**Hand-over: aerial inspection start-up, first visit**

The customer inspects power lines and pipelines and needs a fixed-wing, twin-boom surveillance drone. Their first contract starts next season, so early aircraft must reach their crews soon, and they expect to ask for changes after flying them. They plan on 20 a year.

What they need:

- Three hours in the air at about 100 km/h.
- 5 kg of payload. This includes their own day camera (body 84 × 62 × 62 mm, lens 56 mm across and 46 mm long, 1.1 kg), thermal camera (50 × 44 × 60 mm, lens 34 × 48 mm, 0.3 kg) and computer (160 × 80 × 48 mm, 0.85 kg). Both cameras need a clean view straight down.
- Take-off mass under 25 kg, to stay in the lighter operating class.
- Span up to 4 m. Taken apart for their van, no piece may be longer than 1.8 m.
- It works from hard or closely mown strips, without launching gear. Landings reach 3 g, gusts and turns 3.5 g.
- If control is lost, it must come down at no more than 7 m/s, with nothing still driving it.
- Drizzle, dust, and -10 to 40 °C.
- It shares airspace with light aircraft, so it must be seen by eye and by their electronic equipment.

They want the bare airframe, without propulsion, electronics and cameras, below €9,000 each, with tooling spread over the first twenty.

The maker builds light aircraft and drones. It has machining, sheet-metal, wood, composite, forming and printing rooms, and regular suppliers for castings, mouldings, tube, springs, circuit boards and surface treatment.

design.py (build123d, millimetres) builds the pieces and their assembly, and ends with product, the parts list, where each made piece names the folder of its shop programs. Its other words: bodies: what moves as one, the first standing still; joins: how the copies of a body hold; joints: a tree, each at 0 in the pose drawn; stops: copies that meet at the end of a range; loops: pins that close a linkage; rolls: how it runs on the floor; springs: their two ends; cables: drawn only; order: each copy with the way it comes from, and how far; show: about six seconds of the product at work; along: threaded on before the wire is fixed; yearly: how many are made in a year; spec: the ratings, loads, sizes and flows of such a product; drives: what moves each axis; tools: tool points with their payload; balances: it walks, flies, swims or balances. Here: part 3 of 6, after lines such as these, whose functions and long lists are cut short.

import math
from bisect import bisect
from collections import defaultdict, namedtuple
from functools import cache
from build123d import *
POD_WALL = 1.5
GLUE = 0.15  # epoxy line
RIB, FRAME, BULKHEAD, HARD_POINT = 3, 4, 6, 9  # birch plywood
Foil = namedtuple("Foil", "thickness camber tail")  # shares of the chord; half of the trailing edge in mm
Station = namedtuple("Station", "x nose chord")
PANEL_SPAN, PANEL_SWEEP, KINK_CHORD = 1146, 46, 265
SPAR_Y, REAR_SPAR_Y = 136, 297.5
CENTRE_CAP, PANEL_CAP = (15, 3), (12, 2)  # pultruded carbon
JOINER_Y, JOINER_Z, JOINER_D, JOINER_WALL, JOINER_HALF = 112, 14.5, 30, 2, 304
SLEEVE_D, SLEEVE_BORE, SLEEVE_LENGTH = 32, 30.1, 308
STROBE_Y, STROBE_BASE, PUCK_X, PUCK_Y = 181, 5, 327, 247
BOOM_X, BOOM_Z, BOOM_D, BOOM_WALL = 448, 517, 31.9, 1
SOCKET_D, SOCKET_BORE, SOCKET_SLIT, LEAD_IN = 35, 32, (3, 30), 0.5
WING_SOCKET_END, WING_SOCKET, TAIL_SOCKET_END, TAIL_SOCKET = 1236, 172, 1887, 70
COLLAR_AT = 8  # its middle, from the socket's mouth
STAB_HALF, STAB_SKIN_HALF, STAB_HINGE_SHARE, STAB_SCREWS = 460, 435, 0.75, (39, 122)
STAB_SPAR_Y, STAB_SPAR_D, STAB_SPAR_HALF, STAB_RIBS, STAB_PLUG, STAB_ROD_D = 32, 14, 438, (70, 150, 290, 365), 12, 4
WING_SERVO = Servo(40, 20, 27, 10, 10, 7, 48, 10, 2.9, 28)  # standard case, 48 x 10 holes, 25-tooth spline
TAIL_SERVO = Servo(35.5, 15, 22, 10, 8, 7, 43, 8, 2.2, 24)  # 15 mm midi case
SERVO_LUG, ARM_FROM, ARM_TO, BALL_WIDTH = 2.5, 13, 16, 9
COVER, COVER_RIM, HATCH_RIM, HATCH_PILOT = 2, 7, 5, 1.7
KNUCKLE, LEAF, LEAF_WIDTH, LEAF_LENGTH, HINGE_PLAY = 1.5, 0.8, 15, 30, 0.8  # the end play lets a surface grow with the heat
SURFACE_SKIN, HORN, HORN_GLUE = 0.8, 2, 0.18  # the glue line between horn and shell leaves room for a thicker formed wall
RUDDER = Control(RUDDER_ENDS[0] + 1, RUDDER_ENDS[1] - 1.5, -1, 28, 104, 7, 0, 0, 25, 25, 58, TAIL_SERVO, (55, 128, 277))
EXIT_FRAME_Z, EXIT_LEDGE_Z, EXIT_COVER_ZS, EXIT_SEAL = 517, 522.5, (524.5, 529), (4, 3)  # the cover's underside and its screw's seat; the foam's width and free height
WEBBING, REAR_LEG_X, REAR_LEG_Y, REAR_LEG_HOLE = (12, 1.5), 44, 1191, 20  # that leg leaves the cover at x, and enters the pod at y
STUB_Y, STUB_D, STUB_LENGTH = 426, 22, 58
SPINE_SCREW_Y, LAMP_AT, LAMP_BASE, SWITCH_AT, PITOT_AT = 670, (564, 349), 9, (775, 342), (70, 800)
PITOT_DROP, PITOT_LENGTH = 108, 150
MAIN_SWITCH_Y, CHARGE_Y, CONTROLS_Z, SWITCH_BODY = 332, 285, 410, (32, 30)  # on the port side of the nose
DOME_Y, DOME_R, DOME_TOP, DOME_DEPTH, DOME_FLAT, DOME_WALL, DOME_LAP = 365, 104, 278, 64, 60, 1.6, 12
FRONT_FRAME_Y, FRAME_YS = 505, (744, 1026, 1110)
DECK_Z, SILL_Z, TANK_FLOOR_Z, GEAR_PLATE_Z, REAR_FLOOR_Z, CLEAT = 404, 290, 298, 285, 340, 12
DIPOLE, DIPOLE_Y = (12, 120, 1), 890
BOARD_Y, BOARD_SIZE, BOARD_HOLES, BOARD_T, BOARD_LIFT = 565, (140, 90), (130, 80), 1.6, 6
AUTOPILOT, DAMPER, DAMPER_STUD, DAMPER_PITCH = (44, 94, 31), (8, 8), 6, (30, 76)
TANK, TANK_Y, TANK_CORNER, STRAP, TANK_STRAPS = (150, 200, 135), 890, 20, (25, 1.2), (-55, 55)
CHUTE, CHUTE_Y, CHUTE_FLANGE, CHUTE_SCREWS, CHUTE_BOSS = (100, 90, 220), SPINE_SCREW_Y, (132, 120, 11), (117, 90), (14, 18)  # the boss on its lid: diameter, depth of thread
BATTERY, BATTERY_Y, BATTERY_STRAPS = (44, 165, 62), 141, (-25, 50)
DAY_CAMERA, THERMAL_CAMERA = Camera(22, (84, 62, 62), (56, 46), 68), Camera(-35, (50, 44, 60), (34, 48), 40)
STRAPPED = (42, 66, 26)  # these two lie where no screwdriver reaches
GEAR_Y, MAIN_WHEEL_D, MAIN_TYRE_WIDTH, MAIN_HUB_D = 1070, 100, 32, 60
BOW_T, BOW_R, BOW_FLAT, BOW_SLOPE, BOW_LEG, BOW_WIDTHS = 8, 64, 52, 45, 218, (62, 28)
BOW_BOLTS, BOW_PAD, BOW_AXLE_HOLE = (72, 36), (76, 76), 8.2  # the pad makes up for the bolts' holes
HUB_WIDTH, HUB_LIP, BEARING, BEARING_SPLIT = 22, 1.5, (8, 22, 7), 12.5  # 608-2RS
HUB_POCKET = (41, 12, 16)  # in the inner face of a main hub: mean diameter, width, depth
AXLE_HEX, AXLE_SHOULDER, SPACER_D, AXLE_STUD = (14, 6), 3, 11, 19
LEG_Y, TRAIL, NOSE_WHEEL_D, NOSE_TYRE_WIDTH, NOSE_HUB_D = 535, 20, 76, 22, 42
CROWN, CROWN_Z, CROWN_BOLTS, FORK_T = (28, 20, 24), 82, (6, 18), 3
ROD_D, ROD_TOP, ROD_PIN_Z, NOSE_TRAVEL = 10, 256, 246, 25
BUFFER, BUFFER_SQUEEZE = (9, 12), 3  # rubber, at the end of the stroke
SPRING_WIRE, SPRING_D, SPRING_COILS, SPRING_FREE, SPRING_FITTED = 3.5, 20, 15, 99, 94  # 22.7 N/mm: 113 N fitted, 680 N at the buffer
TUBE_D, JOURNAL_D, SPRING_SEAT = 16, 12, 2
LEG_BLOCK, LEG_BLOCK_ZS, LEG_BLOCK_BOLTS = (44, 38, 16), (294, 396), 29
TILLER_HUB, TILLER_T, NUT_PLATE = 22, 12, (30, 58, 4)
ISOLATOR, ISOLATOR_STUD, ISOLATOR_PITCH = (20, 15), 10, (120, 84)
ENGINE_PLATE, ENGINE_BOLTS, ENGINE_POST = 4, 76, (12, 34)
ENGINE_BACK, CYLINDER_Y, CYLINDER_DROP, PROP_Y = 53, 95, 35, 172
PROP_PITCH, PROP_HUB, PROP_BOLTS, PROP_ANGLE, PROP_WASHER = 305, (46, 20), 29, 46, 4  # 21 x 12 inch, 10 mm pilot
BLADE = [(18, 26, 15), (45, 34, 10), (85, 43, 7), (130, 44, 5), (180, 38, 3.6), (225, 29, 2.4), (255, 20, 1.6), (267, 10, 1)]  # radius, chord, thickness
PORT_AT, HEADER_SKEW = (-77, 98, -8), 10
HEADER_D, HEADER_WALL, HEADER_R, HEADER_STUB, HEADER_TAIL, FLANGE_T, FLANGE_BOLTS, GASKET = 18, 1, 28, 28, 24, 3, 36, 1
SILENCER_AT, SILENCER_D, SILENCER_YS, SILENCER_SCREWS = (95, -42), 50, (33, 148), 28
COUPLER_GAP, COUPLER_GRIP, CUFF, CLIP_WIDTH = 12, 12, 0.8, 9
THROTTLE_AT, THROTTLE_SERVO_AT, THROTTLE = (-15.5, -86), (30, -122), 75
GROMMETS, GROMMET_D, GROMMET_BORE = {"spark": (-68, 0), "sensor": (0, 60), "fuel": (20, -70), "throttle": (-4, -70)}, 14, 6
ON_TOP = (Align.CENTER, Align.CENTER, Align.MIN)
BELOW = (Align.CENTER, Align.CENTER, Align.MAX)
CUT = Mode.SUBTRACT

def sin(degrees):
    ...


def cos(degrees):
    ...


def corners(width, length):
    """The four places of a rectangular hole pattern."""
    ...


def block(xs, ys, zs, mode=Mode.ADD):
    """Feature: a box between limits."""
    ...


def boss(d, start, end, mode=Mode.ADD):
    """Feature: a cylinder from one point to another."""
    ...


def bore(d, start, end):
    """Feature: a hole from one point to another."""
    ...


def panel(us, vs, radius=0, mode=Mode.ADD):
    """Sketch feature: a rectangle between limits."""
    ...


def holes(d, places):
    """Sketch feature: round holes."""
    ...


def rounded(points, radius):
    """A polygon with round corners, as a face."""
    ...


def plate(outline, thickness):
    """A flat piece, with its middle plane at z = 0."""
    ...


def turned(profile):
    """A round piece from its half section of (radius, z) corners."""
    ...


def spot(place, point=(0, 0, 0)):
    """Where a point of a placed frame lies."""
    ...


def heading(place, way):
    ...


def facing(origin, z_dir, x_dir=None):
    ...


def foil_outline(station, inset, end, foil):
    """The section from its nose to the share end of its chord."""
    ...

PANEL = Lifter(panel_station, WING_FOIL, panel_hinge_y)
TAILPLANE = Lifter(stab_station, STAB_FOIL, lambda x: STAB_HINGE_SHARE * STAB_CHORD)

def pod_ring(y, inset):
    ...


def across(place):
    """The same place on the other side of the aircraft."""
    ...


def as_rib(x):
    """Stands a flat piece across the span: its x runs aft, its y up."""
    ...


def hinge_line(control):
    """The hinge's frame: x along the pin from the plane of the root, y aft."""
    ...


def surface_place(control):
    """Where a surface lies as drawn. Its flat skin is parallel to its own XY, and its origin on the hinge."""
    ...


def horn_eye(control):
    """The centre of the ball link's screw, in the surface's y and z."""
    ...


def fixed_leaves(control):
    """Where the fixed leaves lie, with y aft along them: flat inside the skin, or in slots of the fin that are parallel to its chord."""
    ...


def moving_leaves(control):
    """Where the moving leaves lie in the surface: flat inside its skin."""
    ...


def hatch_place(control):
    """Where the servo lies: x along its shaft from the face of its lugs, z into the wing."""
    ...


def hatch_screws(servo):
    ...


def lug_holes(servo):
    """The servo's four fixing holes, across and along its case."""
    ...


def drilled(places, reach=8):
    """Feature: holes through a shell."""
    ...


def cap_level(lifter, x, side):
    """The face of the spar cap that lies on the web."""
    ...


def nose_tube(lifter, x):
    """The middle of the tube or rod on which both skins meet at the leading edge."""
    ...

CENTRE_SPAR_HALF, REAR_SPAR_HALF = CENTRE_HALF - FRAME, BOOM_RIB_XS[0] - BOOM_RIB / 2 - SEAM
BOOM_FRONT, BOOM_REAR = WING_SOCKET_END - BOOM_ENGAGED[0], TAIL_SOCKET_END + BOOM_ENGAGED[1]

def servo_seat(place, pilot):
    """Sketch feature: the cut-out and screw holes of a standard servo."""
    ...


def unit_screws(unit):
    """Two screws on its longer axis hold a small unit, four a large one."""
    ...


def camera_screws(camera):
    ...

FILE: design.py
# ---------------------------------------------------------------- sensor cover
DOME_SCREWS = [Pos(0, DOME_Y, DOME_TOP - DOME_LAP / 2) * Rot(0, 0, angle) * Pos(DOME_R, 0, 0) * Rot(0, 90, 0) for angle in (45, 135, 225, 315)]
DOME_FLOOR = 4
WINDOW_T = 2


def make_sensor_collar():
    """Bonded to the belly round the cameras' opening."""
    outside = DOME_R - DOME_WALL - 0.2
    with BuildPart() as piece:
        with BuildSketch(Plane.XY.offset(DOME_TOP - DOME_LAP)):
            with Locations((0, DOME_Y)):
                Circle(outside)
                Circle(outside - 4.5, mode=CUT)
        extrude(amount=45)
        add(Solid.make_loft([pod_ring(y, -GLUE) for y in range(DOME_Y - 120, DOME_Y + 121, 40)]), mode=CUT)
        for place in DOME_SCREWS:
            bore(1.7, spot(place), spot(place, (0, 0, -8)))
    return piece.part


def dome_section(inset, floor):
    """Half of the bowl, down from its rim."""
    with BuildSketch(Plane.XZ) as half:
        with BuildLine():
            rim, knee, foot = (DOME_R - inset, 0), (DOME_R - inset, -DOME_LAP), (DOME_FLAT + floor * 0.7, floor - DOME_DEPTH)
            Polyline(foot, (0, foot[1]), (0, 0), rim, knee)
            TangentArc(knee, foot, tangent=(0, -1))
        make_face()
    return half.sketch


def make_sensor_dome():
    seat = Pos(0, DOME_Y, DOME_TOP).inverse()
    with BuildPart() as piece:
        revolve(dome_section(0, 0), Axis.Z)
        revolve(dome_section(DOME_WALL, DOME_FLOOR), Axis.Z, mode=CUT)
        for camera in (DAY_CAMERA, THERMAL_CAMERA):
            bore(camera.window - 4, (0, camera.y, -DOME_DEPTH), (0, camera.y, 0))
            bore(camera.window + 0.6, (0, camera.y, DOME_FLOOR - WINDOW_T - DOME_DEPTH), (0, camera.y, 0))
        drilled([(seat * place, 2.4) for place in DOME_SCREWS], 4)
    return piece.part


# ================================================================ landing gear
BOW_MID = BOW_R + BOW_T / 2
BOW_Z = GEAR_PLATE_Z - BOW_T / 2
BOW_KNEE = Vector(BOW_FLAT + BOW_MID * sin(BOW_SLOPE), BOW_Z - BOW_MID * (1 - cos(BOW_SLOPE)))
BOW_ANKLE = BOW_KNEE + Vector(cos(BOW_SLOPE), -sin(BOW_SLOPE)) * BOW_LEG
BOW_FOOT = BOW_ANKLE + Vector(1 - sin(BOW_SLOPE), -cos(BOW_SLOPE)) * BOW_MID
MAIN_AXLE_Z, NOSE_AXLE_Z = MAIN_WHEEL_D / 2, NOSE_WHEEL_D / 2


def bow_bend(centre, start, angle, width):
    """Feature: one bend of the bow, about a centre in x and z."""
    with BuildSketch(Plane.XZ) as section:
        with BuildLine():
            inner, outer = (CenterArc(centre, radius, start, angle) for radius in (BOW_R, BOW_R + BOW_T))
            Line(inner @ 0, outer @ 0)
            Line(inner @ 1, outer @ 1)
        make_face()
    extrude(section.sketch, width / 2, both=True)


BOW_PAD_EDGE = [(0, BOW_PAD[1] / 2), (BOW_PAD[0] / 2, BOW_PAD[1] / 2), (BOW_FLAT, BOW_WIDTHS[0] / 2)]
BOW_HOLES = corners(*BOW_BOLTS)


def make_gear_bow():
    """Both legs are one tapered spring."""
    root, foot = BOW_WIDTHS
    with BuildPart() as piece:
        with BuildSketch(Plane.XY.offset(BOW_Z)):
            Polygon(*((x, -y) for x, y in BOW_PAD_EDGE), *BOW_PAD_EDGE[::-1], align=None)
        extrude(amount=BOW_T / 2, both=True)
        bow_bend((BOW_FLAT, BOW_Z - BOW_MID), 90 - BOW_SLOPE, BOW_SLOPE, root)
        with BuildSketch(Plane((BOW_KNEE.X, 0, BOW_KNEE.Y), (cos(BOW_SLOPE), 0, -sin(BOW_SLOPE)), (sin(BOW_SLOPE), 0, cos(BOW_SLOPE)))):
            Polygon((0, -root / 2), (BOW_LEG, -foot / 2), (BOW_LEG, foot / 2), (0, root / 2), align=None)
        extrude(amount=BOW_T / 2, both=True)
        bow_bend((BOW_FOOT.X - BOW_MID, BOW_FOOT.Y), 0, 90 - BOW_SLOPE, foot)
        with BuildSketch(Plane.YZ.offset(BOW_FOOT.X)):
            panel((-foot / 2, foot / 2), (MAIN_AXLE_Z, BOW_FOOT.Y))
            with Locations((0, MAIN_AXLE_Z)):
                Circle(foot / 2)
                Circle(BOW_AXLE_HOLE / 2, mode=CUT)
        extrude(amount=BOW_T / 2, both=True)
        mirror(about=Plane.YZ)
        for x, y in BOW_HOLES:
            bore(6.6, (x, y, BOW_Z - BOW_T), (x, y, BOW_Z + BOW_T))
    return piece.part


JOURNAL, BEARING_SEAT = BEARING[0] - 0.01, BEARING[1] - 0.01  # 608: g6 journal, M7 seat
AXLE_SEAT = AXLE_HEX[1] + AXLE_SHOULDER
AXLE_END = AXLE_SEAT + HUB_WIDTH - 0.2


@cache
def make_main_axle():
    """Turned from hexagon bar: an M8 stud for the bow, and a journal for two 608 bearings."""
    with BuildPart() as piece:
        with BuildSketch():
            RegularPolygon(AXLE_HEX[0] / 2, 6, major_radius=False)
        extrude(amount=AXLE_HEX[1])
        add(turned([(0, -AXLE_STUD), (3.2, -AXLE_STUD), (4, 0.8 - AXLE_STUD), (4, -3), (3.1, -3), (3.1, 0), (SPACER_D / 2, 0), (SPACER_D / 2, AXLE_SEAT),
                    (JOURNAL / 2, AXLE_SEAT), (JOURNAL / 2, AXLE_END - 0.5), (JOURNAL / 2 - 0.5, AXLE_END), (0, AXLE_END)]))
        add(turned([(0, AXLE_END), (2.5, AXLE_END), (2.5, AXLE_END - 11), (2.1, AXLE_END - 11), (2.1, AXLE_END - 14), (0, AXLE_END - 15.3)]), mode=CUT)
    return piece.part


def wheel_hub(d):
    """Two bearing seats with a shoulder between them, and a lip on each side of the tyre."""
    r, seat, half = d / 2, BEARING_SEAT / 2, HUB_WIDTH / 2
    side = [(r, half - 2 - HUB_LIP), (r + HUB_LIP, half - 2), (r + HUB_LIP, half - 0.5), (r + HUB_LIP - 0.5, half), (seat + 0.5, half), (seat, half - 0.5),
            (seat, half - BEARING[2]), (seat - 1.5, half - BEARING[2])]
    return turned([*side, *((radius, -z) for radius, z in side[::-1])])


@cache
def make_main_hub():
    d, width, depth = HUB_POCKET
    with BuildPart() as piece:
        add(wheel_hub(MAIN_HUB_D))
        with BuildSketch(Plane.XY.offset(-HUB_WIDTH / 2)):
            Circle((d + width) / 2)
            Circle((d - width) / 2, mode=CUT)
        extrude(amount=depth, mode=CUT)
    return piece.part


def make_nose_hub():
    return wheel_hub(NOSE_HUB_D)


def sleeve(outside, inside, length):
    with BuildPart() as piece:
        with BuildSketch():
            Circle(outside / 2)
            Circle(inside / 2, mode=CUT)
        extrude(amount=length)
    return piece.part


BEARING_GAP, FORK_GAP = HUB_WIDTH - 2 * BEARING[2], (CROWN[0] - HUB_WIDTH) / 2
SPACER_BORE = BEARING[0] + 0.1


@cache
def make_bearing_spacer():
    return sleeve(SPACER_D, SPACER_BORE, BEARING_GAP)


@cache
def make_fork_spacer():
    return sleeve(SPACER_D, SPACER_BORE, FORK_GAP)


NOSE_AXLE_LENGTH, NOSE_AXLE_BORE = CROWN[0] - 0.2, 5.2


def make_nose_axle():
    r, length = JOURNAL / 2, NOSE_AXLE_LENGTH
    return turned([(NOSE_AXLE_BORE / 2, 0), (r, 0), (r, length - 0.4), (r - 0.4, length), (NOSE_AXLE_BORE / 2, length)])

@cache
def make_fork_plate():
    """Drawn in y and z, from the leg's axis and the floor."""
    half, top = CROWN[1] / 2, CROWN_Z + CROWN[2]
    with BuildSketch() as outline:
        add(rounded([(-half, top), (-half, CROWN_Z - 4), (TRAIL - 8, NOSE_AXLE_Z - 9), (TRAIL + 11, NOSE_AXLE_Z - 6), (half + 1, CROWN_Z), (half, top)], 4))
        holes(4.3, [(0, CROWN_Z + z) for z in CROWN_BOLTS])
        holes(5.3, [(TRAIL, NOSE_AXLE_Z)])
    return plate(outline.sketch, FORK_T)


def make_fork_crown():
    with BuildPart() as piece:
        with BuildSketch():
            Rectangle(*CROWN[:2])
        extrude(amount=CROWN[2])
        Hole(ROD_D / 2)
        for z in CROWN_BOLTS:
            bore(4.2, (-CROWN[0], 0, z), (CROWN[0], 0, z))
    return piece.part


ROD_LENGTH, ROD_RUNS = ROD_TOP - CROWN_Z, ROD_D - 0.05
SPRING_Z = CROWN_Z + CROWN[2]
TUBE_Z = SPRING_Z + SPRING_FITTED + SPRING_SEAT
STROKE = NOSE_TRAVEL + BUFFER_SQUEEZE
STROKE_SLOT, TUBE_BORE_DEPTH, TUBE_REAMED = (STROKE - 0.1, 4.1), ROD_TOP + NOSE_TRAVEL + BUFFER[1] - TUBE_Z, ROD_TOP + STROKE + 2 - TUBE_Z
TILLER_Z = LEG_BLOCK_ZS[1] + LEG_BLOCK[2] + 0.2
TUBE_LENGTH, TUBE_SHOULDER = TILLER_Z + TILLER_T - TUBE_Z, LEG_BLOCK_ZS[1] - TUBE_Z


def make_nose_rod():
    """Slides in the steering tube; a pin in its slot carries the torque and holds it in, and a rubber buffer ends the stroke."""
    r = ROD_RUNS / 2
    with BuildPart() as piece:
        add(turned([(0, 0), (r, 0), (r, ROD_LENGTH - 0.8), (r - 0.8, ROD_LENGTH), (0, ROD_LENGTH)]))
        for z in CROWN_BOLTS:
            bore(4.2, (-ROD_D, 0, z), (ROD_D, 0, z))
        bore(4, (-ROD_D, 0, ROD_PIN_Z - CROWN_Z), (ROD_D, 0, ROD_PIN_Z - CROWN_Z))
    return piece.part


def make_steering_tube():
    r, journal = TUBE_D / 2, (JOURNAL_D - 0.05) / 2
    with BuildPart() as piece:
        add(turned([(ROD_D / 2 + 0.4, 0), (r, 0), (r, TUBE_SHOULDER), (journal, TUBE_SHOULDER), (journal, TUBE_LENGTH - 0.6), (journal - 0.6, TUBE_LENGTH), (0, TUBE_LENGTH),
                    (0, TUBE_BORE_DEPTH), (4.9, TUBE_BORE_DEPTH), (4.9, TUBE_REAMED), (ROD_D / 2, TUBE_REAMED), (ROD_D / 2, 0.4)]))
        with BuildSketch(Plane.YZ):
            with Locations((0, ROD_PIN_Z - TUBE_Z + STROKE / 2)):
                SlotCenterToCenter(*STROKE_SLOT, rotation=90)
        extrude(amount=TUBE_D, both=True, mode=CUT)
        bore(4.1, (-TUBE_D, 0, TUBE_LENGTH - TILLER_T / 2), (TUBE_D, 0, TUBE_LENGTH - TILLER_T / 2))
    return piece.part


def make_nose_spring():
    return sleeve(SPRING_D, SPRING_D - 2 * SPRING_WIRE, SPRING_FITTED)


LEG_BLOCK_YS = (FRONT_FRAME_Y + BULKHEAD - LEG_Y, FRONT_FRAME_Y + BULKHEAD - LEG_Y + LEG_BLOCK[1])


def leg_block_outline():
    with BuildSketch() as outline:
        panel((-LEG_BLOCK[0] / 2, LEG_BLOCK[0] / 2), LEG_BLOCK_YS, 2)
    return outline.sketch


def leg_block(d):
    """A plain bearing for the steering tube, bolted to the front frame."""
    with BuildPart() as piece:
        extrude(leg_block_outline(), LEG_BLOCK[2])
        Hole(d / 2)
        for way in (1, -1):
            bore(4.3, *((way * LEG_BLOCK_BOLTS / 2, y, LEG_BLOCK[2] / 2) for y in LEG_BLOCK_YS))
    return piece.part


LOWER_LEG_BORE, UPPER_LEG_BORE = TUBE_D + 0.2, JOURNAL_D + 0.1


def make_lower_leg_block():
    return leg_block(LOWER_LEG_BORE)


def make_upper_leg_block():
    return leg_block(UPPER_LEG_BORE)


def tiller_outline():
    with BuildSketch() as outline:
        RectangleRounded(TILLER_HUB, TILLER_HUB, 3)
        panel((-4.5, 4.5), (0, WING_SERVO.arm + 4.5), 4)
        fillet([v for v in outline.vertices() if abs(v.Y - TILLER_HUB / 2) < 0.01 and abs(v.X) < 5], 3.2)
    return outline.sketch


def make_tiller():
    """Pinned to the steering tube by a cross bolt."""
    with BuildPart() as piece:
        extrude(tiller_outline(), TILLER_T)
        Hole(JOURNAL_D / 2)
        bore(4.1, (-TILLER_HUB, 0, TILLER_T / 2), (TILLER_HUB, 0, TILLER_T / 2))
        bore(3, (0, WING_SERVO.arm, 0), (0, WING_SERVO.arm, TILLER_T))
    return piece.part


def make_servo_nut_plate():
    """Bonded under the deck, so that the steering servo comes out by its four screws alone."""
    with BuildSketch() as outline:
        with Locations((0, WING_SERVO.output - WING_SERVO.length / 2)):
            RectangleRounded(*NUT_PLATE[:2], 3)
        servo_seat(Pos(), 3)
    return plate(outline.sketch, NUT_PLATE[2])


# ================================================================ power unit, from the firewall on the crankshaft's axis
PLATE_BACK = ISOLATOR[1] + ENGINE_PLATE
THROTTLE_LINE = math.degrees(math.atan2(THROTTLE_AT[1] - THROTTLE_SERVO_AT[1], THROTTLE_AT[0] - THROTTLE_SERVO_AT[0]))
THROTTLE_SERVO = Pos(*THROTTLE_SERVO_AT) * Rot(0, 0, 90)  # in the plate's plane
SILENCER_FEET = [(SILENCER_AT[0], SILENCER_AT[1] + way * SILENCER_SCREWS / 2) for way in (1, -1)]


def make_engine_plate():
    """Drawn in x and z. It stands on four isolators, and carries engine, silencer and throttle servo."""
    x, z = (size / 2 + 12 for size in ISOLATOR_PITCH)
    ear, (sx, sz) = SILENCER_AT, THROTTLE_SERVO_AT
    edge = [(x, z), (26, z), (14, 40), (-14, 40), (-26, z), (-x, z), (-x, 28), (-48, 18), (-48, -18), (-x, -28), (-x, -z), (-14, -z), (-14, sz + 22), (sx - 26, sz - 18),
            (sx + 46, sz - 18), (sx + 46, ear[1] - 42), (ear[0] + 11, ear[1] - 22), (ear[0] + 11, ear[1] + 22), (x + 4, 8)]
    with BuildSketch() as outline:
        add(rounded(edge, 7))
        holes(52, [(0, 0)])
        panel((0, 58), (-98, -60), 12, CUT)
        panel((38, 64), (-24, 20), 10, CUT)
        holes(5.4, corners(*ISOLATOR_PITCH) + corners(ENGINE_BOLTS, ENGINE_BOLTS) + SILENCER_FEET)
        servo_seat(THROTTLE_SERVO, 3)
    return plate(outline.sketch, ENGINE_PLATE)


POST_BORE = 5.3


@cache
def make_engine_post():
    return sleeve(ENGINE_POST[0], POST_BORE, ENGINE_POST[1])


# The header's plane: x along its arch to port, y up
HEADER = facing(PORT_AT, (sin(HEADER_SKEW), -cos(HEADER_SKEW), 0), (cos(HEADER_SKEW), sin(HEADER_SKEW), 0))
HEADER_START = Vector(-sin(CYLINDER_DROP), cos(CYLINDER_DROP))
HEADER_BEND = HEADER_START * HEADER_STUB + Vector(cos(CYLINDER_DROP), sin(CYLINDER_DROP)) * HEADER_R
HEADER_SPAN = (SILENCER_AT[0] - PORT_AT[0]) / cos(HEADER_SKEW)
HEADER_END = Vector(HEADER_SPAN, HEADER_BEND.Y - HEADER_TAIL)
EXHAUST_PORT = HEADER * facing((0, 0, 0), HEADER_START, (0, 0, 1))


def make_exhaust_header():
    top = HEADER_BEND.Y + HEADER_R
    with BuildPart() as piece:
        with BuildLine() as path:
            first = Line((0, 0), HEADER_START * HEADER_STUB)
            TangentArc(first @ 1, (HEADER_BEND.X, top), tangent=HEADER_START)
            Line((HEADER_BEND.X, top), (HEADER_SPAN - HEADER_R, top))
            TangentArc((HEADER_SPAN - HEADER_R, top), (HEADER_SPAN, HEADER_BEND.Y), tangent=(1, 0))
            Line((HEADER_SPAN, HEADER_BEND.Y), HEADER_END)
        with BuildSketch(Plane((0, 0, 0), z_dir=HEADER_START)):
            Circle(HEADER_D / 2)
            Circle(HEADER_D / 2 - HEADER_WALL, mode=CUT)
        sweep(path=path.wire())
    return piece.part


def exhaust_flange(d, thickness):
    with BuildSketch() as outline:
        add(rounded([(-FLANGE_BOLTS / 2 - 7, -6), (0, -15), (FLANGE_BOLTS / 2 + 7, -6), (FLANGE_BOLTS / 2 + 7, 6), (0, 15), (-FLANGE_BOLTS / 2 - 7, 6)], 6))
        holes(d, [(0, 0)])
        holes(5.4, [(way * FLANGE_BOLTS / 2, 0) for way in (1, -1)])
    return plate(outline.sketch, thickness)


def make_exhaust_flange():
    return exhaust_flange(HEADER_D + 0.2, FLANGE_T)


def make_propeller_washer():
    with BuildSketch() as outline:
        Circle(PROP_HUB[0] / 2)
        holes(10.2, [(0, 0)])
        with PolarLocations(PROP_BOLTS / 2, 4, 45):
            Circle(2.7, mode=CUT)
    return plate(outline.sketch, PROP_WASHER)


def make_power_board():
    """Joins two batteries through ideal diodes, and gives every load a fuse of its own."""
    with BuildPart() as piece:
        with BuildSketch():
            RectangleRounded(*BOARD_SIZE, 3)
            holes(3.2, corners(*BOARD_HOLES))
        extrude(amount=BOARD_T)
    return piece.part


# ================================================================ standard parts
CAP_HEADS, BUTTON_HEADS, PAN_HEADS = {3: 5.5, 4: 7, 5: 8.5, 6: 10}, {3: 5.7, 4: 7.6, 5: 9.5}, {2.2: (4.2, 1.8), 2.9: (5.5, 2.4)}
KEYS, FLATS = {3: 2.5, 4: 3, 5: 4, 6: 5}, {3: 5.5, 4: 7, 5: 8, 6: 10, 8: 13, 20: 27, 22: 30}
LOCK_NUTS, WASHERS = {3: (2.4, 4), 4: (3.2, 5), 5: (4.7, 6.2), 6: (5.2, 7), 8: (6.8, 9.2)}, {4: (4.3, 9, 0.8), 5: (5.3, 10, 1), 10: (10.5, 20, SPRING_SEAT)}
PITCHES = {3: 0.5, 4: 0.7, 5: 0.8, 6: 1, 8: 1.25, 20: 1.5, 22: 1.5}


def hexagon(flats, z, amount, mode=Mode.ADD):
    """Feature: a hexagonal prism from z."""
    with BuildSketch(Plane.XY.offset(z)) as outline:
        RegularPolygon(flats / 2, 6, major_radius=False)
    extrude(outline.sketch, amount, mode=mode)


def shank(d, length):
    return [(0, -length), (0.38 * d, -length), (d / 2, 0.12 * d - length), (d / 2, 0)]


@cache
def make_cap_screw(d, length):
    r = CAP_HEADS[d] / 2
    with BuildPart() as piece:
        add(turned([*shank(d, length), (r, 0), (r, 0.9 * d), (r - 0.1 * d, d), (0, d)]))
        hexagon(KEYS[d], d, -0.55 * d, CUT)
    return piece.part


@cache
def make_button_screw(d, length):
    r, high = BUTTON_HEADS[d] / 2, 0.55 * d
    with BuildPart() as piece:
        add(turned([*shank(d, length), (r, 0), (r, 0.15 * high), (0.9 * r, 0.4 * high), (0.45 * r, high), (0, high)]))
        hexagon(0.62 * d, high, -0.6 * high, CUT)
    return piece.part


@cache
def make_hexagon_bolt(d, length):
    with BuildPart() as piece:
        add(turned([*shank(d, length), (0, 0)]))
        hexagon(FLATS[d], 0, 0.7 * d)
    return piece.part


@cache
def make_tapping_screw(d, length):
    head, high = PAN_HEADS[d]
    with BuildPart() as piece:
        add(turned([(0, -length), (0.1 * d, -length), (d / 2, 0.8 * d - length), (d / 2, 0), (head / 2, 0), (head / 2, 0.55 * high), (head / 3, high), (0, high)]))
        for turn in (0, 90):
            with Locations(Pos(0, 0, high) * Rot(0, 0, turn)):
                Box(0.55 * head, 0.14 * head, 0.55 * high, align=BELOW, mode=CUT)
    return piece.part


@cache
def make_lock_nut(d):
    body, high = LOCK_NUTS[d]
    with BuildPart() as piece:
        hexagon(FLATS[d], 0, body)
        Cylinder(0.45 * FLATS[d], high, align=ON_TOP)
        Hole(d / 2)
    return piece.part


@cache
def make_thin_nut(d, high):
    with BuildPart() as piece:
        hexagon(FLATS[d], 0, high)
        Hole(d / 2)
    return piece.part


@cache
def make_washer(d):
    inside, outside, thick = WASHERS[d]
    return sleeve(outside, inside, thick)


@cache
def make_tube(outside, inside, length):
    return sleeve(outside, inside, length)


@cache
def make_wing_joiner():
    r, inside, length = JOINER_D / 2, JOINER_D / 2 - JOINER_WALL, 2 * JOINER_HALF
    return turned([(inside, 0), (r - 1, 0), (r, 2), (r, length), (inside, length)])


@cache
def make_joiner_sleeve():
    r, inside = SLEEVE_D / 2, SLEEVE_BORE / 2
    return turned([(inside + LEAD_IN, 0), (r, 0), (r, SLEEVE_LENGTH), (inside, SLEEVE_LENGTH), (inside, LEAD_IN)])


@cache
def make_rod(lifter, line, outside, inside=0):
    """A leading edge's tube or rod, or a stringer."""
    start, end = rod_ends(lifter, line)
    length = round((end - start).length)
    return sleeve(outside, inside, length) if inside else make_pin(outside, length)


@cache
def make_pin(d, length):
    return turned([(0, 0), (0.4 * d, 0), (d / 2, 0.1 * d), (d / 2, length - 0.1 * d), (0.4 * d, length), (0, length)])


@cache
def make_threaded_rod(length):
    return turned([*shank(3, length), (0, 0)])


@cache
def make_insert():
    return turned([(2, 0), (2.5, 0), (2.5, -8), (2, -8)])


@cache
def make_tee_nut(d, barrel):
    return turned([(d / 2, 1.5), (1.5 * d + 0.5, 1.5), (1.5 * d + 0.5, 0), (d / 2 + 1, 0), (d / 2 + 1, -barrel), (d / 2, -barrel)])


@cache
def make_inner_ring():
    return sleeve(BEARING_SPLIT, BEARING[0], BEARING[2])


@cache
def make_outer_ring():
    return sleeve(BEARING[1], BEARING_SPLIT + 0.1, BEARING[2])


@cache
def make_grommet():
    r, inside = GROMMET_D / 2, GROMMET_BORE / 2
    return turned([(inside, 2), (r + 2, 2), (r + 2, 0), (r, 0), (r, -BULKHEAD), (r + 1, -BULKHEAD), (r, -BULKHEAD - 2), (inside, -BULKHEAD - 2)])


@cache
def make_bridle_grommet():
    """Closes its hole with a membrane, which has a slit for the webbing."""
    r, (width, thick) = REAR_LEG_HOLE / 2, WEBBING
    with BuildPart() as piece:
        add(turned([(0, 0.6), (r + 1, 0.6), (r + 2, 0), (r, 0), (r, -POD_WALL), (r + 1, -POD_WALL - 0.3), (r, -4), (r - 2, -4), (r - 2, -0.4), (0, -0.4)]))
        Box(width + 1, thick + 0.5, 10, mode=CUT)
    return piece.part


@cache
def make_spar_cap(width, thick, length):
    with BuildPart() as piece:
        Box(length, width, thick)
    return piece.part


@cache
def make_boom():
    """Roll-wrapped carbon tube, supplied with both ends ground to size, chamfered and cross-drilled."""
    with BuildPart() as piece:
        with BuildSketch(Plane.XZ.offset(-BOOM_REAR)):
            Circle(BOOM_D / 2)
            Circle(BOOM_D / 2 - BOOM_WALL, mode=CUT)
        extrude(amount=BOOM_REAR - BOOM_FRONT)
        chamfer(piece.edges().filter_by(GeomType.CIRCLE).group_by(SortBy.RADIUS)[-1], LEAD_IN)
        for y in (WING_SOCKET_END - COLLAR_AT, TAIL_SOCKET_END + COLLAR_AT):
            bore(4.3, (0, y, 0), (0, y, -BOOM_D))
    return piece.part


@cache
def make_tyre(d, width, hub):
    half = HUB_WIDTH / 2
    with BuildPart() as piece:
        with BuildSketch(Plane.XZ) as section:
            panel((hub / 2, d / 2), (-width / 2, width / 2))
            fillet(section.vertices().group_by(Axis.X)[-1], min(0.45 * width, 0.62 * (d - hub) / 2))
            for way in (1, -1):
                groove = [(0, half - 2 - HUB_LIP), (hub / 2, half - 2 - HUB_LIP), (hub / 2 + HUB_LIP, half - 2), (hub / 2 + HUB_LIP, half), (hub / 2 + HUB_LIP + 5, half + 6), (0, half + 6)]
                Polygon(*[(r, way * z) for r, z in groove][::way], align=None, mode=CUT)
        revolve(axis=Axis.Z)
    return piece.part


# ---------------------------------------------------------------- servos, links and hinges
@cache
def make_servo_case(servo):
    """The output shaft is the z axis, and the lugs lie on z = 0."""
    front, half = servo.output - servo.length, servo.width / 2
    with BuildPart() as piece:
        with BuildSketch(Plane.XY.offset(-servo.below)):
            panel((-half, half), (front, servo.output), 1.5)
        extrude(amount=servo.below + servo.above - 2)
        with BuildSketch():
            panel((0.5 - half, half - 0.5), (front - servo.lug, servo.output + servo.lug), 2)
            holes(servo.screw + 0.3, lug_holes(servo))
        extrude(amount=SERVO_LUG)
        boss(servo.width - 3, (0, 0, 0), (0, 0, servo.above))
        bore(6.05, (0, 0, 2), (0, 0, servo.above))
    return piece.part


@cache
def make_servo_output(servo):
    """The splined shaft with its aluminium arm, which points along y."""
    with BuildPart() as piece:
        boss(6, (0, 0, 2.05), (0, 0, ARM_TO + 1.5))
        boss(10, (0, 0, servo.above + 0.5), (0, 0, ARM_TO))
        with BuildSketch(Plane.XY.offset(ARM_FROM)):
            with Locations((0, servo.arm / 2)):
                SlotCenterToCenter(servo.arm, 7, rotation=90)
            holes(3, [(0, servo.arm)])
        extrude(amount=ARM_TO - ARM_FROM)
    return piece.part


@cache
def make_link_ball():
    with BuildPart() as piece:
        Sphere(3.5)
        Cylinder(2.4, BALL_WIDTH)
        Hole(1.55)
    return piece.part


LINK_THREAD = (7, 20)


@cache
def make_link_socket():
    with BuildPart() as piece:
        Cylinder(5, 4.2)
        boss(6, (0, 4.4, 0), (0, LINK_THREAD[1], 0))
        Sphere(3.55, mode=CUT)
        bore(3, (0, LINK_THREAD[0], 0), (0, LINK_THREAD[1], 0))
    return piece.part


def hinge_leaf(way):
    """The pin is the x axis; the leaf lies flat, aft (1) or ahead of it, and has three holes that key the glue."""
    half, fork = LEAF_LENGTH / 2, LEAF_LENGTH / 5
    with BuildPart() as piece:
        with BuildSketch():
            panel((-half, half), (0, way * LEAF_WIDTH))
            holes(3, [(x, way * (LEAF_WIDTH - 5)) for x in (-10, 0, 10)])
        extrude(amount=LEAF / 2, both=True)
        if way < 0:
            boss(2 * KNUCKLE, (-half, 0, 0), (half, 0, 0))
            bore(2 * KNUCKLE + 0.6, (-fork - HINGE_PLAY, 0, 0), (fork + HINGE_PLAY, 0, 0))
            boss(1.4, (-half, 0, 0), (half, 0, 0))
        else:
            for end in (1, -1):
                bore(2 * KNUCKLE + 0.6, (end * fork, 0, 0), (end * half, 0, 0))
            boss(2 * KNUCKLE, (-fork, 0, 0), (fork, 0, 0))
            bore(1.5, (-half, 0, 0), (half, 0, 0))
    return piece.part


@cache
def make_fixed_leaf():
    return hinge_leaf(-1)


@cache
def make_moving_leaf():
    return hinge_leaf(1)


@cache
def make_panel_plug(size, length, male):
    """A keyed plug that mates as a wing panel or the nose slides home; x = 0 is the joint."""
    width, high = size
    with BuildPart() as piece:
        with BuildSketch(Plane.YZ):
            Rectangle(width, high)
        extrude(amount=length if male else -length)
        with BuildSketch(Plane.YZ):
            Trapezoid(width - 4 - 0.3 * male, high - 4 - 0.3 * male, 75)
        extrude(amount=-6 if male else -6.5, mode=Mode.ADD if male else CUT)
    return piece.part


@cache
def make_round_plug(d, sizes, male):
    """A keyed plug that mates as its tube or fin slides home; z = 0 is the joint, and the socket lies above it."""
    nose, socket, plug = sizes
    with BuildPart() as piece:
        boss(d, (0, 0, 0), (0, 0, -plug if male else socket))
        with BuildSketch():
            Circle(nose / 2 - 0.3 * male)
            panel((-d, d), (0.35 * nose - 0.3 * male, d), mode=CUT)
        extrude(amount=socket - 2 - 0.5 * male, mode=Mode.ADD if male else CUT)
    return piece.part


# ---------------------------------------------------------------- engine and propeller
CYLINDER = facing((0, CYLINDER_Y, 0), (-cos(CYLINDER_DROP), 0, -sin(CYLINDER_DROP)), (0, 1, 0))
CARBURETTOR = facing(spot(CYLINDER, (-15, 0, 62)), (sin(CYLINDER_DROP), 0, -cos(CYLINDER_DROP)), (0, 1, 0))
ENGINE_LUG, CRANK_D, CRANK_TAIL = 8, 15, 70
PROP_HOLES = [(PROP_BOLTS / 2 * cos(angle), PROP_BOLTS / 2 * sin(angle)) for angle in (45, 135, 225, 315)]
HUB_HOLES = [tuple(spot(Rot(0, 0, -PROP_ANGLE), hole))[:2] for hole in PROP_HOLES]
CARB_SEAT, CARB_SCREWS = 42, 31


def make_engine():
    """Crankcase, finned cylinder and spark plug."""
    back = ENGINE_BACK + ENGINE_LUG
    with BuildPart() as piece:
        with BuildSketch(Plane.XZ.offset(-back)):
            Circle(35)
            for angle in (45, 135):
                SlotCenterToCenter(ENGINE_BOLTS * math.sqrt(2), 15, rotation=angle)
            holes(5, corners(ENGINE_BOLTS, ENGINE_BOLTS))
        extrude(amount=ENGINE_LUG)
        add(Rot(-90, 0, 0) * turned([(0, back), (30, back), (34, back + 8), (34, 122), (28, 130), (19, 138), (17, PROP_Y - 13), (0, PROP_Y - 13)]))
        with Locations(CYLINDER * Pos(0, 0, 24)):
            Box(58, 58, 18, align=ON_TOP)
            Cylinder(26, 84, align=ON_TOP)
        for z in range(48, 112, 7):
            with BuildSketch(Plane(CYLINDER).offset(z)):
                RectangleRounded(70, 70, 14)
            extrude(amount=2.2)
        boss(16, spot(CYLINDER, (0, 0, 105)), spot(CYLINDER, (0, 0, 124)))
        boss(11, spot(CYLINDER, (0, 0, 124)), spot(CYLINDER, (0, 0, 140)))
        with BuildSketch(Plane(EXHAUST_PORT).offset(-GASKET)):
            RectangleRounded(FLANGE_BOLTS + 14, 26, 6)
        extrude(amount=-17)
        with BuildSketch(Plane(EXHAUST_PORT).offset(-GASKET)):
            RectangleRounded(FLANGE_BOLTS + 16, 28, 6)
        extrude(amount=GASKET + FLANGE_T, mode=CUT)
        with BuildSketch(Plane(CARBURETTOR).offset(CARB_SEAT)):
            RectangleRounded(42, 28, 6)
        extrude(amount=-28)
        bore(HEADER_D - 2, spot(EXHAUST_PORT), spot(EXHAUST_PORT, (0, 0, -14)))
        for way in (1, -1):
            bore(5, *(spot(EXHAUST_PORT, (way * FLANGE_BOLTS / 2, 0, z)) for z in (0, -13)))
            bore(4, *(spot(CARBURETTOR, (way * CARB_SCREWS / 2, 0, CARB_SEAT - z)) for z in (0, 14)))
        bore(CRANK_D + 0.06, (0, CRANK_TAIL - 0.05, 0), (0, PROP_Y, 0))
    return piece.part


def make_crankshaft():
    """Along z, with the propeller's hub and pilot."""
    r = CRANK_D / 2
    with BuildPart() as piece:
        add(turned([(0, CRANK_TAIL), (r, CRANK_TAIL), (r, PROP_Y - 12.5), (PROP_HUB[0] / 2, PROP_Y - 12.5), (PROP_HUB[0] / 2, PROP_Y),
                    (5, PROP_Y), (5, PROP_Y + 25), (4, PROP_Y + 26), (0, PROP_Y + 26)]))
        for x, y in HUB_HOLES:
            bore(5, (x, y, PROP_Y), (x, y, PROP_Y - 12.5))
    return piece.part


CARB_END = CARB_SEAT + 40
LEVER_Y, THROTTLE_SHAFT_END = PLATE_BACK + ARM_FROM, CYLINDER_Y - 34


def make_carburettor():
    """With its air filter; the throttle's shaft comes out toward the firewall."""
    x, z = THROTTLE_AT
    with BuildPart() as piece:
        with BuildSketch(Plane(CARBURETTOR).offset(CARB_SEAT)):
            RectangleRounded(42, 28, 5)
        extrude(amount=CARB_END - CARB_SEAT)
        add(CARBURETTOR * Pos(0, 0, CARB_END) * turned([(0, 0), (10, 0), (10, 7), (11.5, 7), (11.5, 24), (8, 28), (0, 28)]))
        boss(11, (x, LEVER_Y + 16, z), (x, THROTTLE_SHAFT_END + 1, z))
        bore(5.05, (x, 0, z), (x, THROTTLE_SHAFT_END, z))
        for way in (1, -1):
            bore(4.3, *(spot(CARBURETTOR, (way * CARB_SCREWS / 2, 0, at)) for at in (CARB_SEAT, CARB_END)))
    return piece.part


def make_throttle_lever():
    """On the butterfly's shaft; it points along y."""
    with BuildPart() as piece:
        boss(5, (0, 0, 0), (0, 0, THROTTLE_SHAFT_END - 0.05 - LEVER_Y))
        with BuildSketch():
            with Locations((0, WING_SERVO.arm / 2)):
                SlotCenterToCenter(WING_SERVO.arm, 8, rotation=90)
            holes(3, [(0, WING_SERVO.arm)])
        extrude(amount=ARM_TO - ARM_FROM)
    return piece.part


def make_exhaust_gasket():
    return exhaust_flange(HEADER_D - 2 * HEADER_WALL, GASKET)


def make_exhaust_coupler():
    """A bellows with a slit cuff at each end; it hangs from the header's end at z = 0, and takes up its error and its growth."""
    r, top, bottom = HEADER_D / 2, COUPLER_GRIP, -COUPLER_GAP - COUPLER_GRIP
    folds = [(r + (3.5 if k % 2 else CUFF), -k * COUPLER_GAP / 8) for k in range(9)]
    return turned([(r, top), (r + CUFF, top), *folds, (r + CUFF, bottom), (r, bottom)])


def make_exhaust_clip():
    r = HEADER_D / 2 + CUFF
    with BuildPart() as piece:
        Cylinder(r + 0.7, CLIP_WIDTH)
        boss(7, (r + 3.5, -7, 0), (r + 3.5, 7, 0))
        Cylinder(r, CLIP_WIDTH, mode=CUT)
    return piece.part


def make_silencer():
    (x, z), (front, rear), r = SILENCER_AT, SILENCER_YS, SILENCER_D / 2
    inlet = spot(HEADER, HEADER_END) - Vector(0, 0, COUPLER_GAP)
    with BuildPart() as piece:
        add(Pos(x, 0, z) * Rot(-90, 0, 0) * turned([(0, front), (r - 4, front), (r, front + 4), (r, rear - 4), (r - 4, rear), (0, rear)]))
        boss(HEADER_D, (x, inlet.Y, z), inlet)
        boss(16, (x, front + 22, z), (x, front + 22, z - r - 42))
        bore(SILENCER_D - 2, (x, front + 4, z), (x, rear - 4, z))
        bore(HEADER_D - 2 * HEADER_WALL, (x, inlet.Y, z), inlet)
        bore(14, (x, front + 22, z), (x, front + 22, z - r - 42))
        for _, foot in SILENCER_FEET:
            boss(12, (x, PLATE_BACK, foot), (x, front, foot))
            bore(5, (x, PLATE_BACK, foot), (x, front, foot))
    return piece.part


def make_propeller():
    """Two blades along x; it turns left-handed about z and drives the air toward +z."""
    sections = []
    for radius, chord, thick in BLADE:
        pitch = min(math.degrees(math.atan2(PROP_PITCH, 2 * math.pi * radius)), 32) * min(radius / 60, 1)
        outline = foil_outline(Station(0, -0.42 * chord, chord), 0, 1, Foil(thick / chord, -0.03, 0.3))
        sections.append(Pos(radius, 0, PROP_HUB[1] / 2) * Rot(pitch, 0, 0) * (Plane.YZ * outline))
    sections[0] = Pos(-6, 0, 0) * sections[0]
    blade = Solid.make_loft(sections)
    with BuildPart() as piece:
        Cylinder(PROP_HUB[0] / 2, PROP_HUB[1], align=ON_TOP)
        with PolarLocations(0, 2):
            add(blade)
        Hole(5.02)
        with Locations(*PROP_HOLES):
            Hole(2.6)
    return piece.part


@cache
def make_bobbin(d, length, thread, stud):
    """A rubber isolator on z = 0, with a stud below and a tapped hole above."""
    r, deep = d / 2, 1.5 * thread
    return turned([(0, -stud), (thread / 2, -stud), (thread / 2, 0), (r, 0), (r, length), (thread / 2, length), (thread / 2, length - deep), (0, length - deep)])


# ---------------------------------------------------------------- equipment
UNIT_THREAD = 7


def boxed(size, tapped, thread=3, radius=3):
    """A housing that stands on z = 0, with tapped holes in its base."""
    with BuildPart() as piece:
        with BuildSketch():
            RectangleRounded(*size[:2], radius)
        extrude(amount=size[2])
        chamfer(piece.edges().group_by(Axis.Z)[-1], 1)
        for x, y in tapped:
            bore(thread, (x, y, 0), (x, y, UNIT_THREAD))
    return piece.part


def own_screws(unit):
    return [(x - unit.x, y - unit.y) for x, y in unit_screws(unit)]


def make_unit(unit):
    return boxed(unit.size, own_screws(unit))


@cache
def make_strapped_unit():
    return boxed(STRAPPED, [])


def make_autopilot():
    width, length, high = AUTOPILOT
    with BuildPart() as piece:
        add(boxed((width, length, high - 14), corners(*DAMPER_PITCH)))
        add(Pos(0, 0, high - 14) * boxed((width - 6, width - 6, 14), []))
    return piece.part


@cache
def make_battery():
    return boxed(BATTERY, [], radius=5)


CHUTE_TOP = SILL_Z - CHUTE_FLANGE[2] + CHUTE[2]


def make_parachute():
    """An upright canister, whose spring throws lid and canopy upward. Its foot is flush with the belly, and the flange's back is z = 0; the boss on its lid takes the cover."""
    (width, length, thick), (d, depth), top = CHUTE_FLANGE, CHUTE_BOSS, EXIT_COVER_ZS[0] - SILL_Z
    with BuildPart() as piece:
        add(Pos(0, 0, -thick) * boxed(CHUTE, [], radius=8))
        with BuildSketch():
            RectangleRounded(width, length, 8)
            holes(4.5, corners(*CHUTE_SCREWS))
        extrude(amount=-thick)
        boss(d, (0, 0, CHUTE_TOP - SILL_Z), (0, 0, top))
        bore(4, (0, 0, top), (0, 0, top - depth))
    return piece.part


def make_dipole():
    with BuildPart() as piece:
        Box(*DIPOLE, align=ON_TOP)
    return piece.part


def make_camera(camera):
    """It hangs from z = 0 and looks along z."""
    d, length = camera.lens
    with BuildPart() as piece:
        add(boxed(camera.size, [(x, 0) for x, _ in camera_screws(camera)], thread=4))
        add(Pos(0, 0, camera.size[2]) * turned([(0, 0), (d / 2 - 3, 0), (d / 2 - 3, 10), (d / 2, 12), (d / 2, length), (d / 2 - 3, length), (d / 2 - 4, length - 3), (0, length - 3)]))
    return piece.part


def make_window(camera):
    return turned([(0, 0), (camera.window / 2, 0), (camera.window / 2, WINDOW_T), (0, WINDOW_T)])


TANK_TUBES = [(0, -8), (8, 6), (-8, 6)]  # feed, vent and filler, on the stopper


def make_tank():
    """Blow-moulded, with a stopper and three brass tubes at its rear."""
    length, high = TANK[1:]
    with BuildPart() as piece:
        Box(*TANK, align=ON_TOP)
        fillet(piece.edges(), TANK_CORNER)
        boss(38, (0, length / 2 - 5, high / 2), (0, length / 2 + 12, high / 2))
        for x, z in TANK_TUBES:
            boss(4, (x, length / 2, high / 2 + z), (x, length / 2 + 26, high / 2 + z))
        with BuildPart(mode=CUT) as room:
            with Locations((0, 0, high / 2)):
                Box(*(size - 2.6 for size in TANK))
            fillet(room.edges(), TANK_CORNER - 1.3)
        for x, z in TANK_TUBES:
            bore(3, (x, length / 2 - 5, high / 2 + z), (x, length / 2 + 26, high / 2 + z))
    return piece.part


@cache
def make_strap(width, high, radius):
    """A hook-and-loop strap round a load that stands on z = 0, and round its floor."""
    with BuildPart() as piece:
        with BuildSketch(Plane.XZ):
            for grow, mode in ((STRAP[1], Mode.ADD), (0, CUT)):
                face = Face(Wire.make_polygon([(x * (width / 2 + grow), z) for x, z in ((-1, -FRAME - grow), (1, -FRAME - grow), (1, high + grow), (-1, high + grow))]))
                add(face.fillet_2d(radius + grow, face.vertices().sort_by(Axis.Y)[2:]), mode=mode)
        extrude(amount=STRAP[0] / 2, both=True)
    return piece.part


STUD = 10


def stud(d):
    return [(0, -STUD), (d / 2, -STUD), (d / 2, 0)]


@cache
def make_whip(length, lean):
    """A whip on a round foot; its swivel is set so that it stands upright."""
    with BuildPart() as piece:
        add(turned([*stud(8), (10, 0), (10, 1.5), (5, 5), (3, 10), (0, 10)]))
        add(Pos(0, 0, 7) * Rot(0, -lean, 0) * turned([(0, 0), (1.7, 0), (1.7, length - 23), (3, length - 21), (3, length - 9), (1.5, length - 7), (0, length - 7)]))
    return piece.part


def make_stub_antenna():
    return turned([*stud(8), (STUB_D / 2, 0), (STUB_D / 2, STUB_LENGTH - 2), (STUB_D / 2 - 2, STUB_LENGTH), (0, STUB_LENGTH)])


def make_puck():
    return turned([(0, 0), (23, 0), (23, 6), (20, 11), (12, 13), (0, 13)])


def make_strobe_base():
    return turned([(0, 0), (17, 0), (17, 3), (15, STROBE_BASE), (0, STROBE_BASE)])


def make_strobe_lens():
    return turned([(0, 0), (13, 0), (12, 5), (8.5, 9.5), (4, 11.6), (0, 12)])


@cache
def make_lamp_base():
    with BuildPart() as piece:
        with BuildSketch():
            Ellipse(17, 46)
        with BuildSketch(Plane.XY.offset(LAMP_BASE)):
            Ellipse(14, 42)
        loft()
    return piece.part


@cache
def make_lamp_lens():
    with BuildPart() as piece:
        for z, share in ((0, 1), (6, 0.86), (10, 0.55), (11.5, 0.25)):
            with BuildSketch(Plane.XY.offset(z)):
                Ellipse(11 * share, 25 * share)
        loft()
    return piece.part


def make_filler():
    return turned([(0, -22), (2.5, -22), (2.5, -12), (10, -12), (10, 0), (19, 0), (19, 5), (16, 8), (0, 9)])


def make_vent():
    return turned([(1.2, -18), (2, -18), (2, -STUD), (3, -STUD), (3, 0), (6, 0), (6, 5), (4, 7), (1.2, 7)])


def make_overflow():
    """Stands off the belly, so that what it spills is blown clear below the engine."""
    return turned([(1.2, -18), (2, -18), (2, -STUD), (3, -STUD), (3, 0), (6, 0), (6, 3), (2, 5), (2, 30), (1.2, 30)])


SWITCH_SHOULDER, SWITCH_NUT = POD_WALL + 0.2, 3


def make_main_switch():
    """Its body lies inside the shell, and its slotted rotor is turned from outside."""
    r, back = SWITCH_BODY[0] / 2, -SWITCH_SHOULDER - SWITCH_BODY[1]
    with BuildPart() as piece:
        add(turned([(0, back), (r, back), (r, -SWITCH_SHOULDER), (11, -SWITCH_SHOULDER), (11, SWITCH_NUT + 1), (0, SWITCH_NUT + 1)]))
        block((-8, 8), (-1, 1), (1, SWITCH_NUT + 1), CUT)
    return piece.part


def make_charge_socket():
    return turned([(0, -20), (8, -20), (8, -12), (10, -12), (10, 0), (13, 0), (13, 2), (11, 4), (0, 4)])


def make_ignition_switch():
    return turned([(0, -19), (2, -19), (2, -STUD), (3, -STUD), (3, 0), (7, 0), (7, 2), (4.5, 3), (3, 11), (0, 12)])


def make_pitot(lean):
    """A streamlined mast with the tube at its foot, which points along -y."""
    upright = Rot(0, -lean, 0)
    with BuildPart() as piece:
        add(turned([*stud(8), (11, 0), (11, 3), (0, 3)]))
        with BuildSketch(Plane(upright).offset(1.5)):
            Ellipse(3.5, 8)
        extrude(amount=PITOT_DROP)
        boss(5, *(spot(upright, (0, y, PITOT_DROP - 2)) for y in (0, -PITOT_LENGTH)))
        bore(2, *(spot(upright, (0, y, PITOT_DROP - 2)) for y in (20 - PITOT_LENGTH, -PITOT_LENGTH)))
    return piece.part


# ================================================================ putting it together
PLACES, BODIES = defaultdict(list), defaultdict(list, airframe=[])
JOINS, JOINTS, LOOPS, DRIVES, SERVOS = [], [], [], [], {}
UP, DOWN, PORT, STARBOARD, AFT, FORWARD = (0, 0, 1), (0, 0, -1), (1, 0, 0), (-1, 0, 0), (0, 1, 0), (0, -1, 0)
OVER = Rot(180, 0, 0)
FLAT, LENGTHWISE = Rot(0, 180, 0), Rot(0, 0, 180)  # turn a piece that is symmetric about its XY or XZ into its mirror image

ALONG_Y = Rot(-90, 0, 0)


def listed(vector):
    return [round(value, 4) for value in vector]


class Bench:
    """A unit that is put together aside, in a frame of its own, as drawn or as its mirror image."""

    def __init__(self, name, frame=Pos(), mirrored=False, body="airframe", steps=None):
        self.name, self.frame, self.mirrored, self.body = name, frame, mirrored, body
        self.steps = [] if steps is None else steps

    def within(self, frame=Pos(), body=None):
        return Bench(self.name, self.frame * frame, self.mirrored, body or self.body, self.steps)

    def aside(self, name, frame=Pos(), body=None):
        return Bench(name, self.frame * frame, self.mirrored, body or self.body)

    def sides(self):
        return [Bench(self.name, self.frame, mirrored, self.body, self.steps) for mirrored in (False, True)]

    def side(self):
        return "Starboard" if self.point((0, 0, 0))[0] < 0 or self.mirrored and spot(self.frame).X == 0 else "Port"

    def point(self, point):
        x, y, z = spot(self.frame, point)
        return listed((-x if self.mirrored else x, y, z))

    def way(self, way):
        return listed((Vector(self.point(Vector(way).normalized() * 100)) - Vector(self.point((0, 0, 0)))) / 100)

    def place(self, piece, at=Pos(), turn=Pos(), body=None):
        """One more copy of a piece; gives its name."""
        PLACES[piece].append(across(self.frame * at) * turn if self.mirrored else self.frame * at)
        name = f"{piece}-{len(PLACES[piece])}"
        BODIES[body or self.body].append(name)
        return name

    def step(self, copies, *moves):
        """The moves lead from the copies' place outward."""
        path = [listed(Vector(self.way(move)) * Vector(move).length) for move in moves]
        way = {"path": path} if len(moves) > 1 else {"from": self.way(moves[0]), "travel": round(Vector(moves[0]).length, 1)} if moves else {}
        self.steps.append({"put": copies, **way})

    def put(self, piece, at=Pos(), *moves, turn=Pos(), body=None, **joins):
        name = self.place(piece, at, turn, body)
        self.step([name], *moves)
        for kind, others in joins.items():
            join(name, others, kind)
        return name

    def fasten(self, piece, places, travel=20, body=None):
        """Screws, nuts or washers, each along its own axis."""
        return [self.put(piece, at, heading(at, UP) * travel, body=body) for at in places]

    def wind(self, piece, at, onto):
        name = self.place(piece, at)
        self.steps.append({"put": [name], "in_place": "wound"})
        join(name, onto, "tie")

    def mount(self, unit, *moves):
        self.steps.append({"group": unit.name, "steps": unit.steps})
        self.step([f"@{unit.name}"], *moves)

    def joint(self, moves, at, axis, limits=None, on="airframe", kind="hinge", **words):
        """A mirrored hinge turns as the mirror image of its twin."""
        way = Vector(self.way(axis)) * (-1 if self.mirrored and kind == "hinge" else 1)
        JOINTS.append({"name": moves, "type": kind, "on": on, "moves": moves, "at": self.point(at), "axis": listed(way), **({"range": limits} if limits else {}), **words})


def join(copy, others, kind="glue"):
    JOINS.extend([copy, other, kind] for other in ([others] if isinstance(others, str) else others))


def by(way, travel):
    return Vector(way).normalized() * travel


# ---------------------------------------------------------------- servos and pushrods
SERVO_NAMES = {WING_SERVO: "Standard servo", TAIL_SERVO: "Midi servo"}
SERVO_RATINGS = {WING_SERVO: {"rated": 1.4, "peak": 3.5, "speed": 400}, TAIL_SERVO: {"rated": 1, "peak": 2.4, "speed": 400}}  # 2 and 1.4 A rated, 5 and 3.5 A at stall


def fit_servo(bench, name, servo, seat, crank, screw, *moves):
    """Screws a servo to its seat, with its arm parallel to the crank that it drives; gives the place of its ball."""
    way = heading(seat.inverse(), crank)
    arm = seat * Rot(0, 0, math.degrees(math.atan2(-way.X, way.Y)))
    parts = [bench.place(SERVO_NAMES[servo], seat), bench.place(f"{SERVO_NAMES[servo]} arm", arm, body=f"{name} arm")]
    bench.step(parts, *moves)
    bench.fasten(screw, [seat * Pos(x, y, SERVO_LUG) for x, y in lug_holes(servo)], 14)
    bench.joint(f"{name} arm", spot(seat), heading(seat, UP))
    DRIVES.append({"joint": name, "by": parts, **SERVO_RATINGS[servo], "brake": False})
    SERVOS[name] = bench.within(seat)
    return arm * Pos(0, servo.arm, ARM_TO + BALL_WIDTH / 2)


def fit_pushrod(bench, name, ball, eye, length, eye_screw):
    """A threaded rod with a ball link and a jam nut at each end, from a servo's arm to the crank of the body name."""
    rod, line = bench.aside(f"{name} pushrod", body=f"{name} rod"), (spot(eye) - spot(ball)).normalized()
    rod.put(f"Pushrod M3x{length}", facing((spot(ball) + spot(eye)) / 2 + line * length / 2, line))
    for end, way, body in ((ball, line, f"{name} arm"), (eye, -line, name)):
        sideways = way.cross(heading(end, UP))
        rod.put("Jam nut M3", facing(spot(end) + way * LINK_THREAD[1], way, sideways), way * -16)
        rod.step([rod.place("Ball link", facing(spot(end), sideways.cross(way), sideways)), rod.place("Link ball", end, body=body)], way * -16)
    bench.mount(rod, heading(ball, UP) * 12)
    bench.fasten("Link screw M3x12, thread lock", [ball * Pos(0, 0, BALL_WIDTH / 2)], 13, f"{name} arm")
    bench.fasten(eye_screw, [eye * Pos(0, 0, BALL_WIDTH / 2)], 17, name)
    bench.joint(f"{name} rod", spot(ball), heading(ball, UP), on=f"{name} arm", kind="ball")
    LOOPS.append({"between": [f"{name} rod", name], "at": bench.point(spot(eye)), "type": "ball"})


def fit_control(bench, control, kind, carrier, mount):
    """Hinges a control surface on what carries it, and connects it to a servo under a hatch."""
    name, servo = f"{bench.side().lower()} {kind}", control.servo
    line, place, eye = hinge_line(control), surface_place(control), horn_eye(control)
    surface = bench.aside(name, place, name)
    horn_at = as_rib(control.horn_x)
    if control is RUDDER:
        shell = skin = surface.put(f"{bench.side()} rudder")
        surface.put("Rudder horn", horn_at, by(DOWN, 20), turn=FLAT, glue=shell)
    else:
        shell = surface.put(f"{bench.side()} {kind} shell") if control.deep < 0 else None
        skin_at = Pos(0, 0, control.deep * (SURFACE_SKIN / 2 - KNUCKLE))
        skin = surface.put(f"{kind.capitalize()} skin", skin_at, turn=FLAT) if control.deep > 0 else None
        moves = [by((0, sin(angle), cos(angle)), travel) for angle, travel in ((control.slant, 11), (0.7 * control.slant, 34))]
        horn = surface.put(f"{kind.capitalize()} horn", horn_at, *moves, turn=FLAT)
        shell = shell or surface.put(f"{bench.side()} {kind} shell", Pos(), by(UP, 30))
        skin = skin or surface.put(f"{kind.capitalize()} skin", skin_at, by(UP, 10), turn=FLAT)
        join(skin, [shell, horn])
        join(horn, shell)
    for fixed, moving in zip(fixed_leaves(control), moving_leaves(control)):
        leaves = [bench.place("Hinge leaf", fixed), bench.place("Hinge flap", place * moving, body=name)]
        bench.step(leaves, heading(fixed, AFT) * 20)
        join(leaves[0], carrier)
        join(leaves[1], skin)
    bench.mount(surface, heading(place * moving, AFT) * 30)
    bench.joint(name, spot(line, (control.horn_x, 0, 0)), heading(line, STARBOARD), [-control.up - control.droop, control.down - control.droop])

    seat, hatch = hatch_place(control), bench.aside(f"{name} hatch")
    hatch.put(mount, seat)
    screw = f"Tapping screw {servo.screw}x9.5"
    ball = fit_servo(hatch, name, servo, seat * facing((0, 0, 0), PORT, DOWN), heading(place, (0, eye.X, eye.Y)), screw, heading(seat, UP) * 45)
    bench.mount(hatch, heading(seat, DOWN) * 35)
    bench.fasten("Tapping screw 2.2x9.5", [seat * Pos(x, y, -servo.width / 2 - COVER) * OVER for x, y in hatch_screws(servo)], 12)
    pin = place * facing((control.horn_x, eye.X, eye.Y), PORT, AFT)
    fit_pushrod(bench, name, ball, pin * Pos(0, 0, (HORN + BALL_WIDTH) / 2), 60 if servo is WING_SERVO else 40, "Cap screw M3x16")
    bench.fasten("Lock nut M3", [pin * Pos(0, 0, -HORN / 2) * OVER], 8, name)


# ---------------------------------------------------------------- wing
def cap_place(lifter, xs, side):
    thick = (PANEL_CAP if lifter is PANEL else CENTRE_CAP)[1]
    a, b = (Vector(x, SPAR_Y, cap_level(lifter, x, side) + side * thick / 2) for x in xs)
    return facing((a + b) / 2, (b - a).cross(Vector(AFT)), b - a)


PANEL_CAP_XS = (FRAME + 3, PANEL_SPAN - BULKHEAD - 1)
ORDINALS = ("First", "Second", "Third", "Fourth", "Fifth")


def rod_ends(lifter, line):
    half = STAB_SKIN_HALF - STAB_PLUG - 3 if lifter is TAILPLANE else CENTRE_SPAR_HALF - 1 if line is nose_tube else math.floor(REAR_SPAR_HALF)
    return [line(lifter, x) for x in (PANEL_CAP_XS if lifter is PANEL else (-half, half))]


def rod_place(lifter, line):
    start, end = rod_ends(lifter, line)
    return facing(start, end - start)
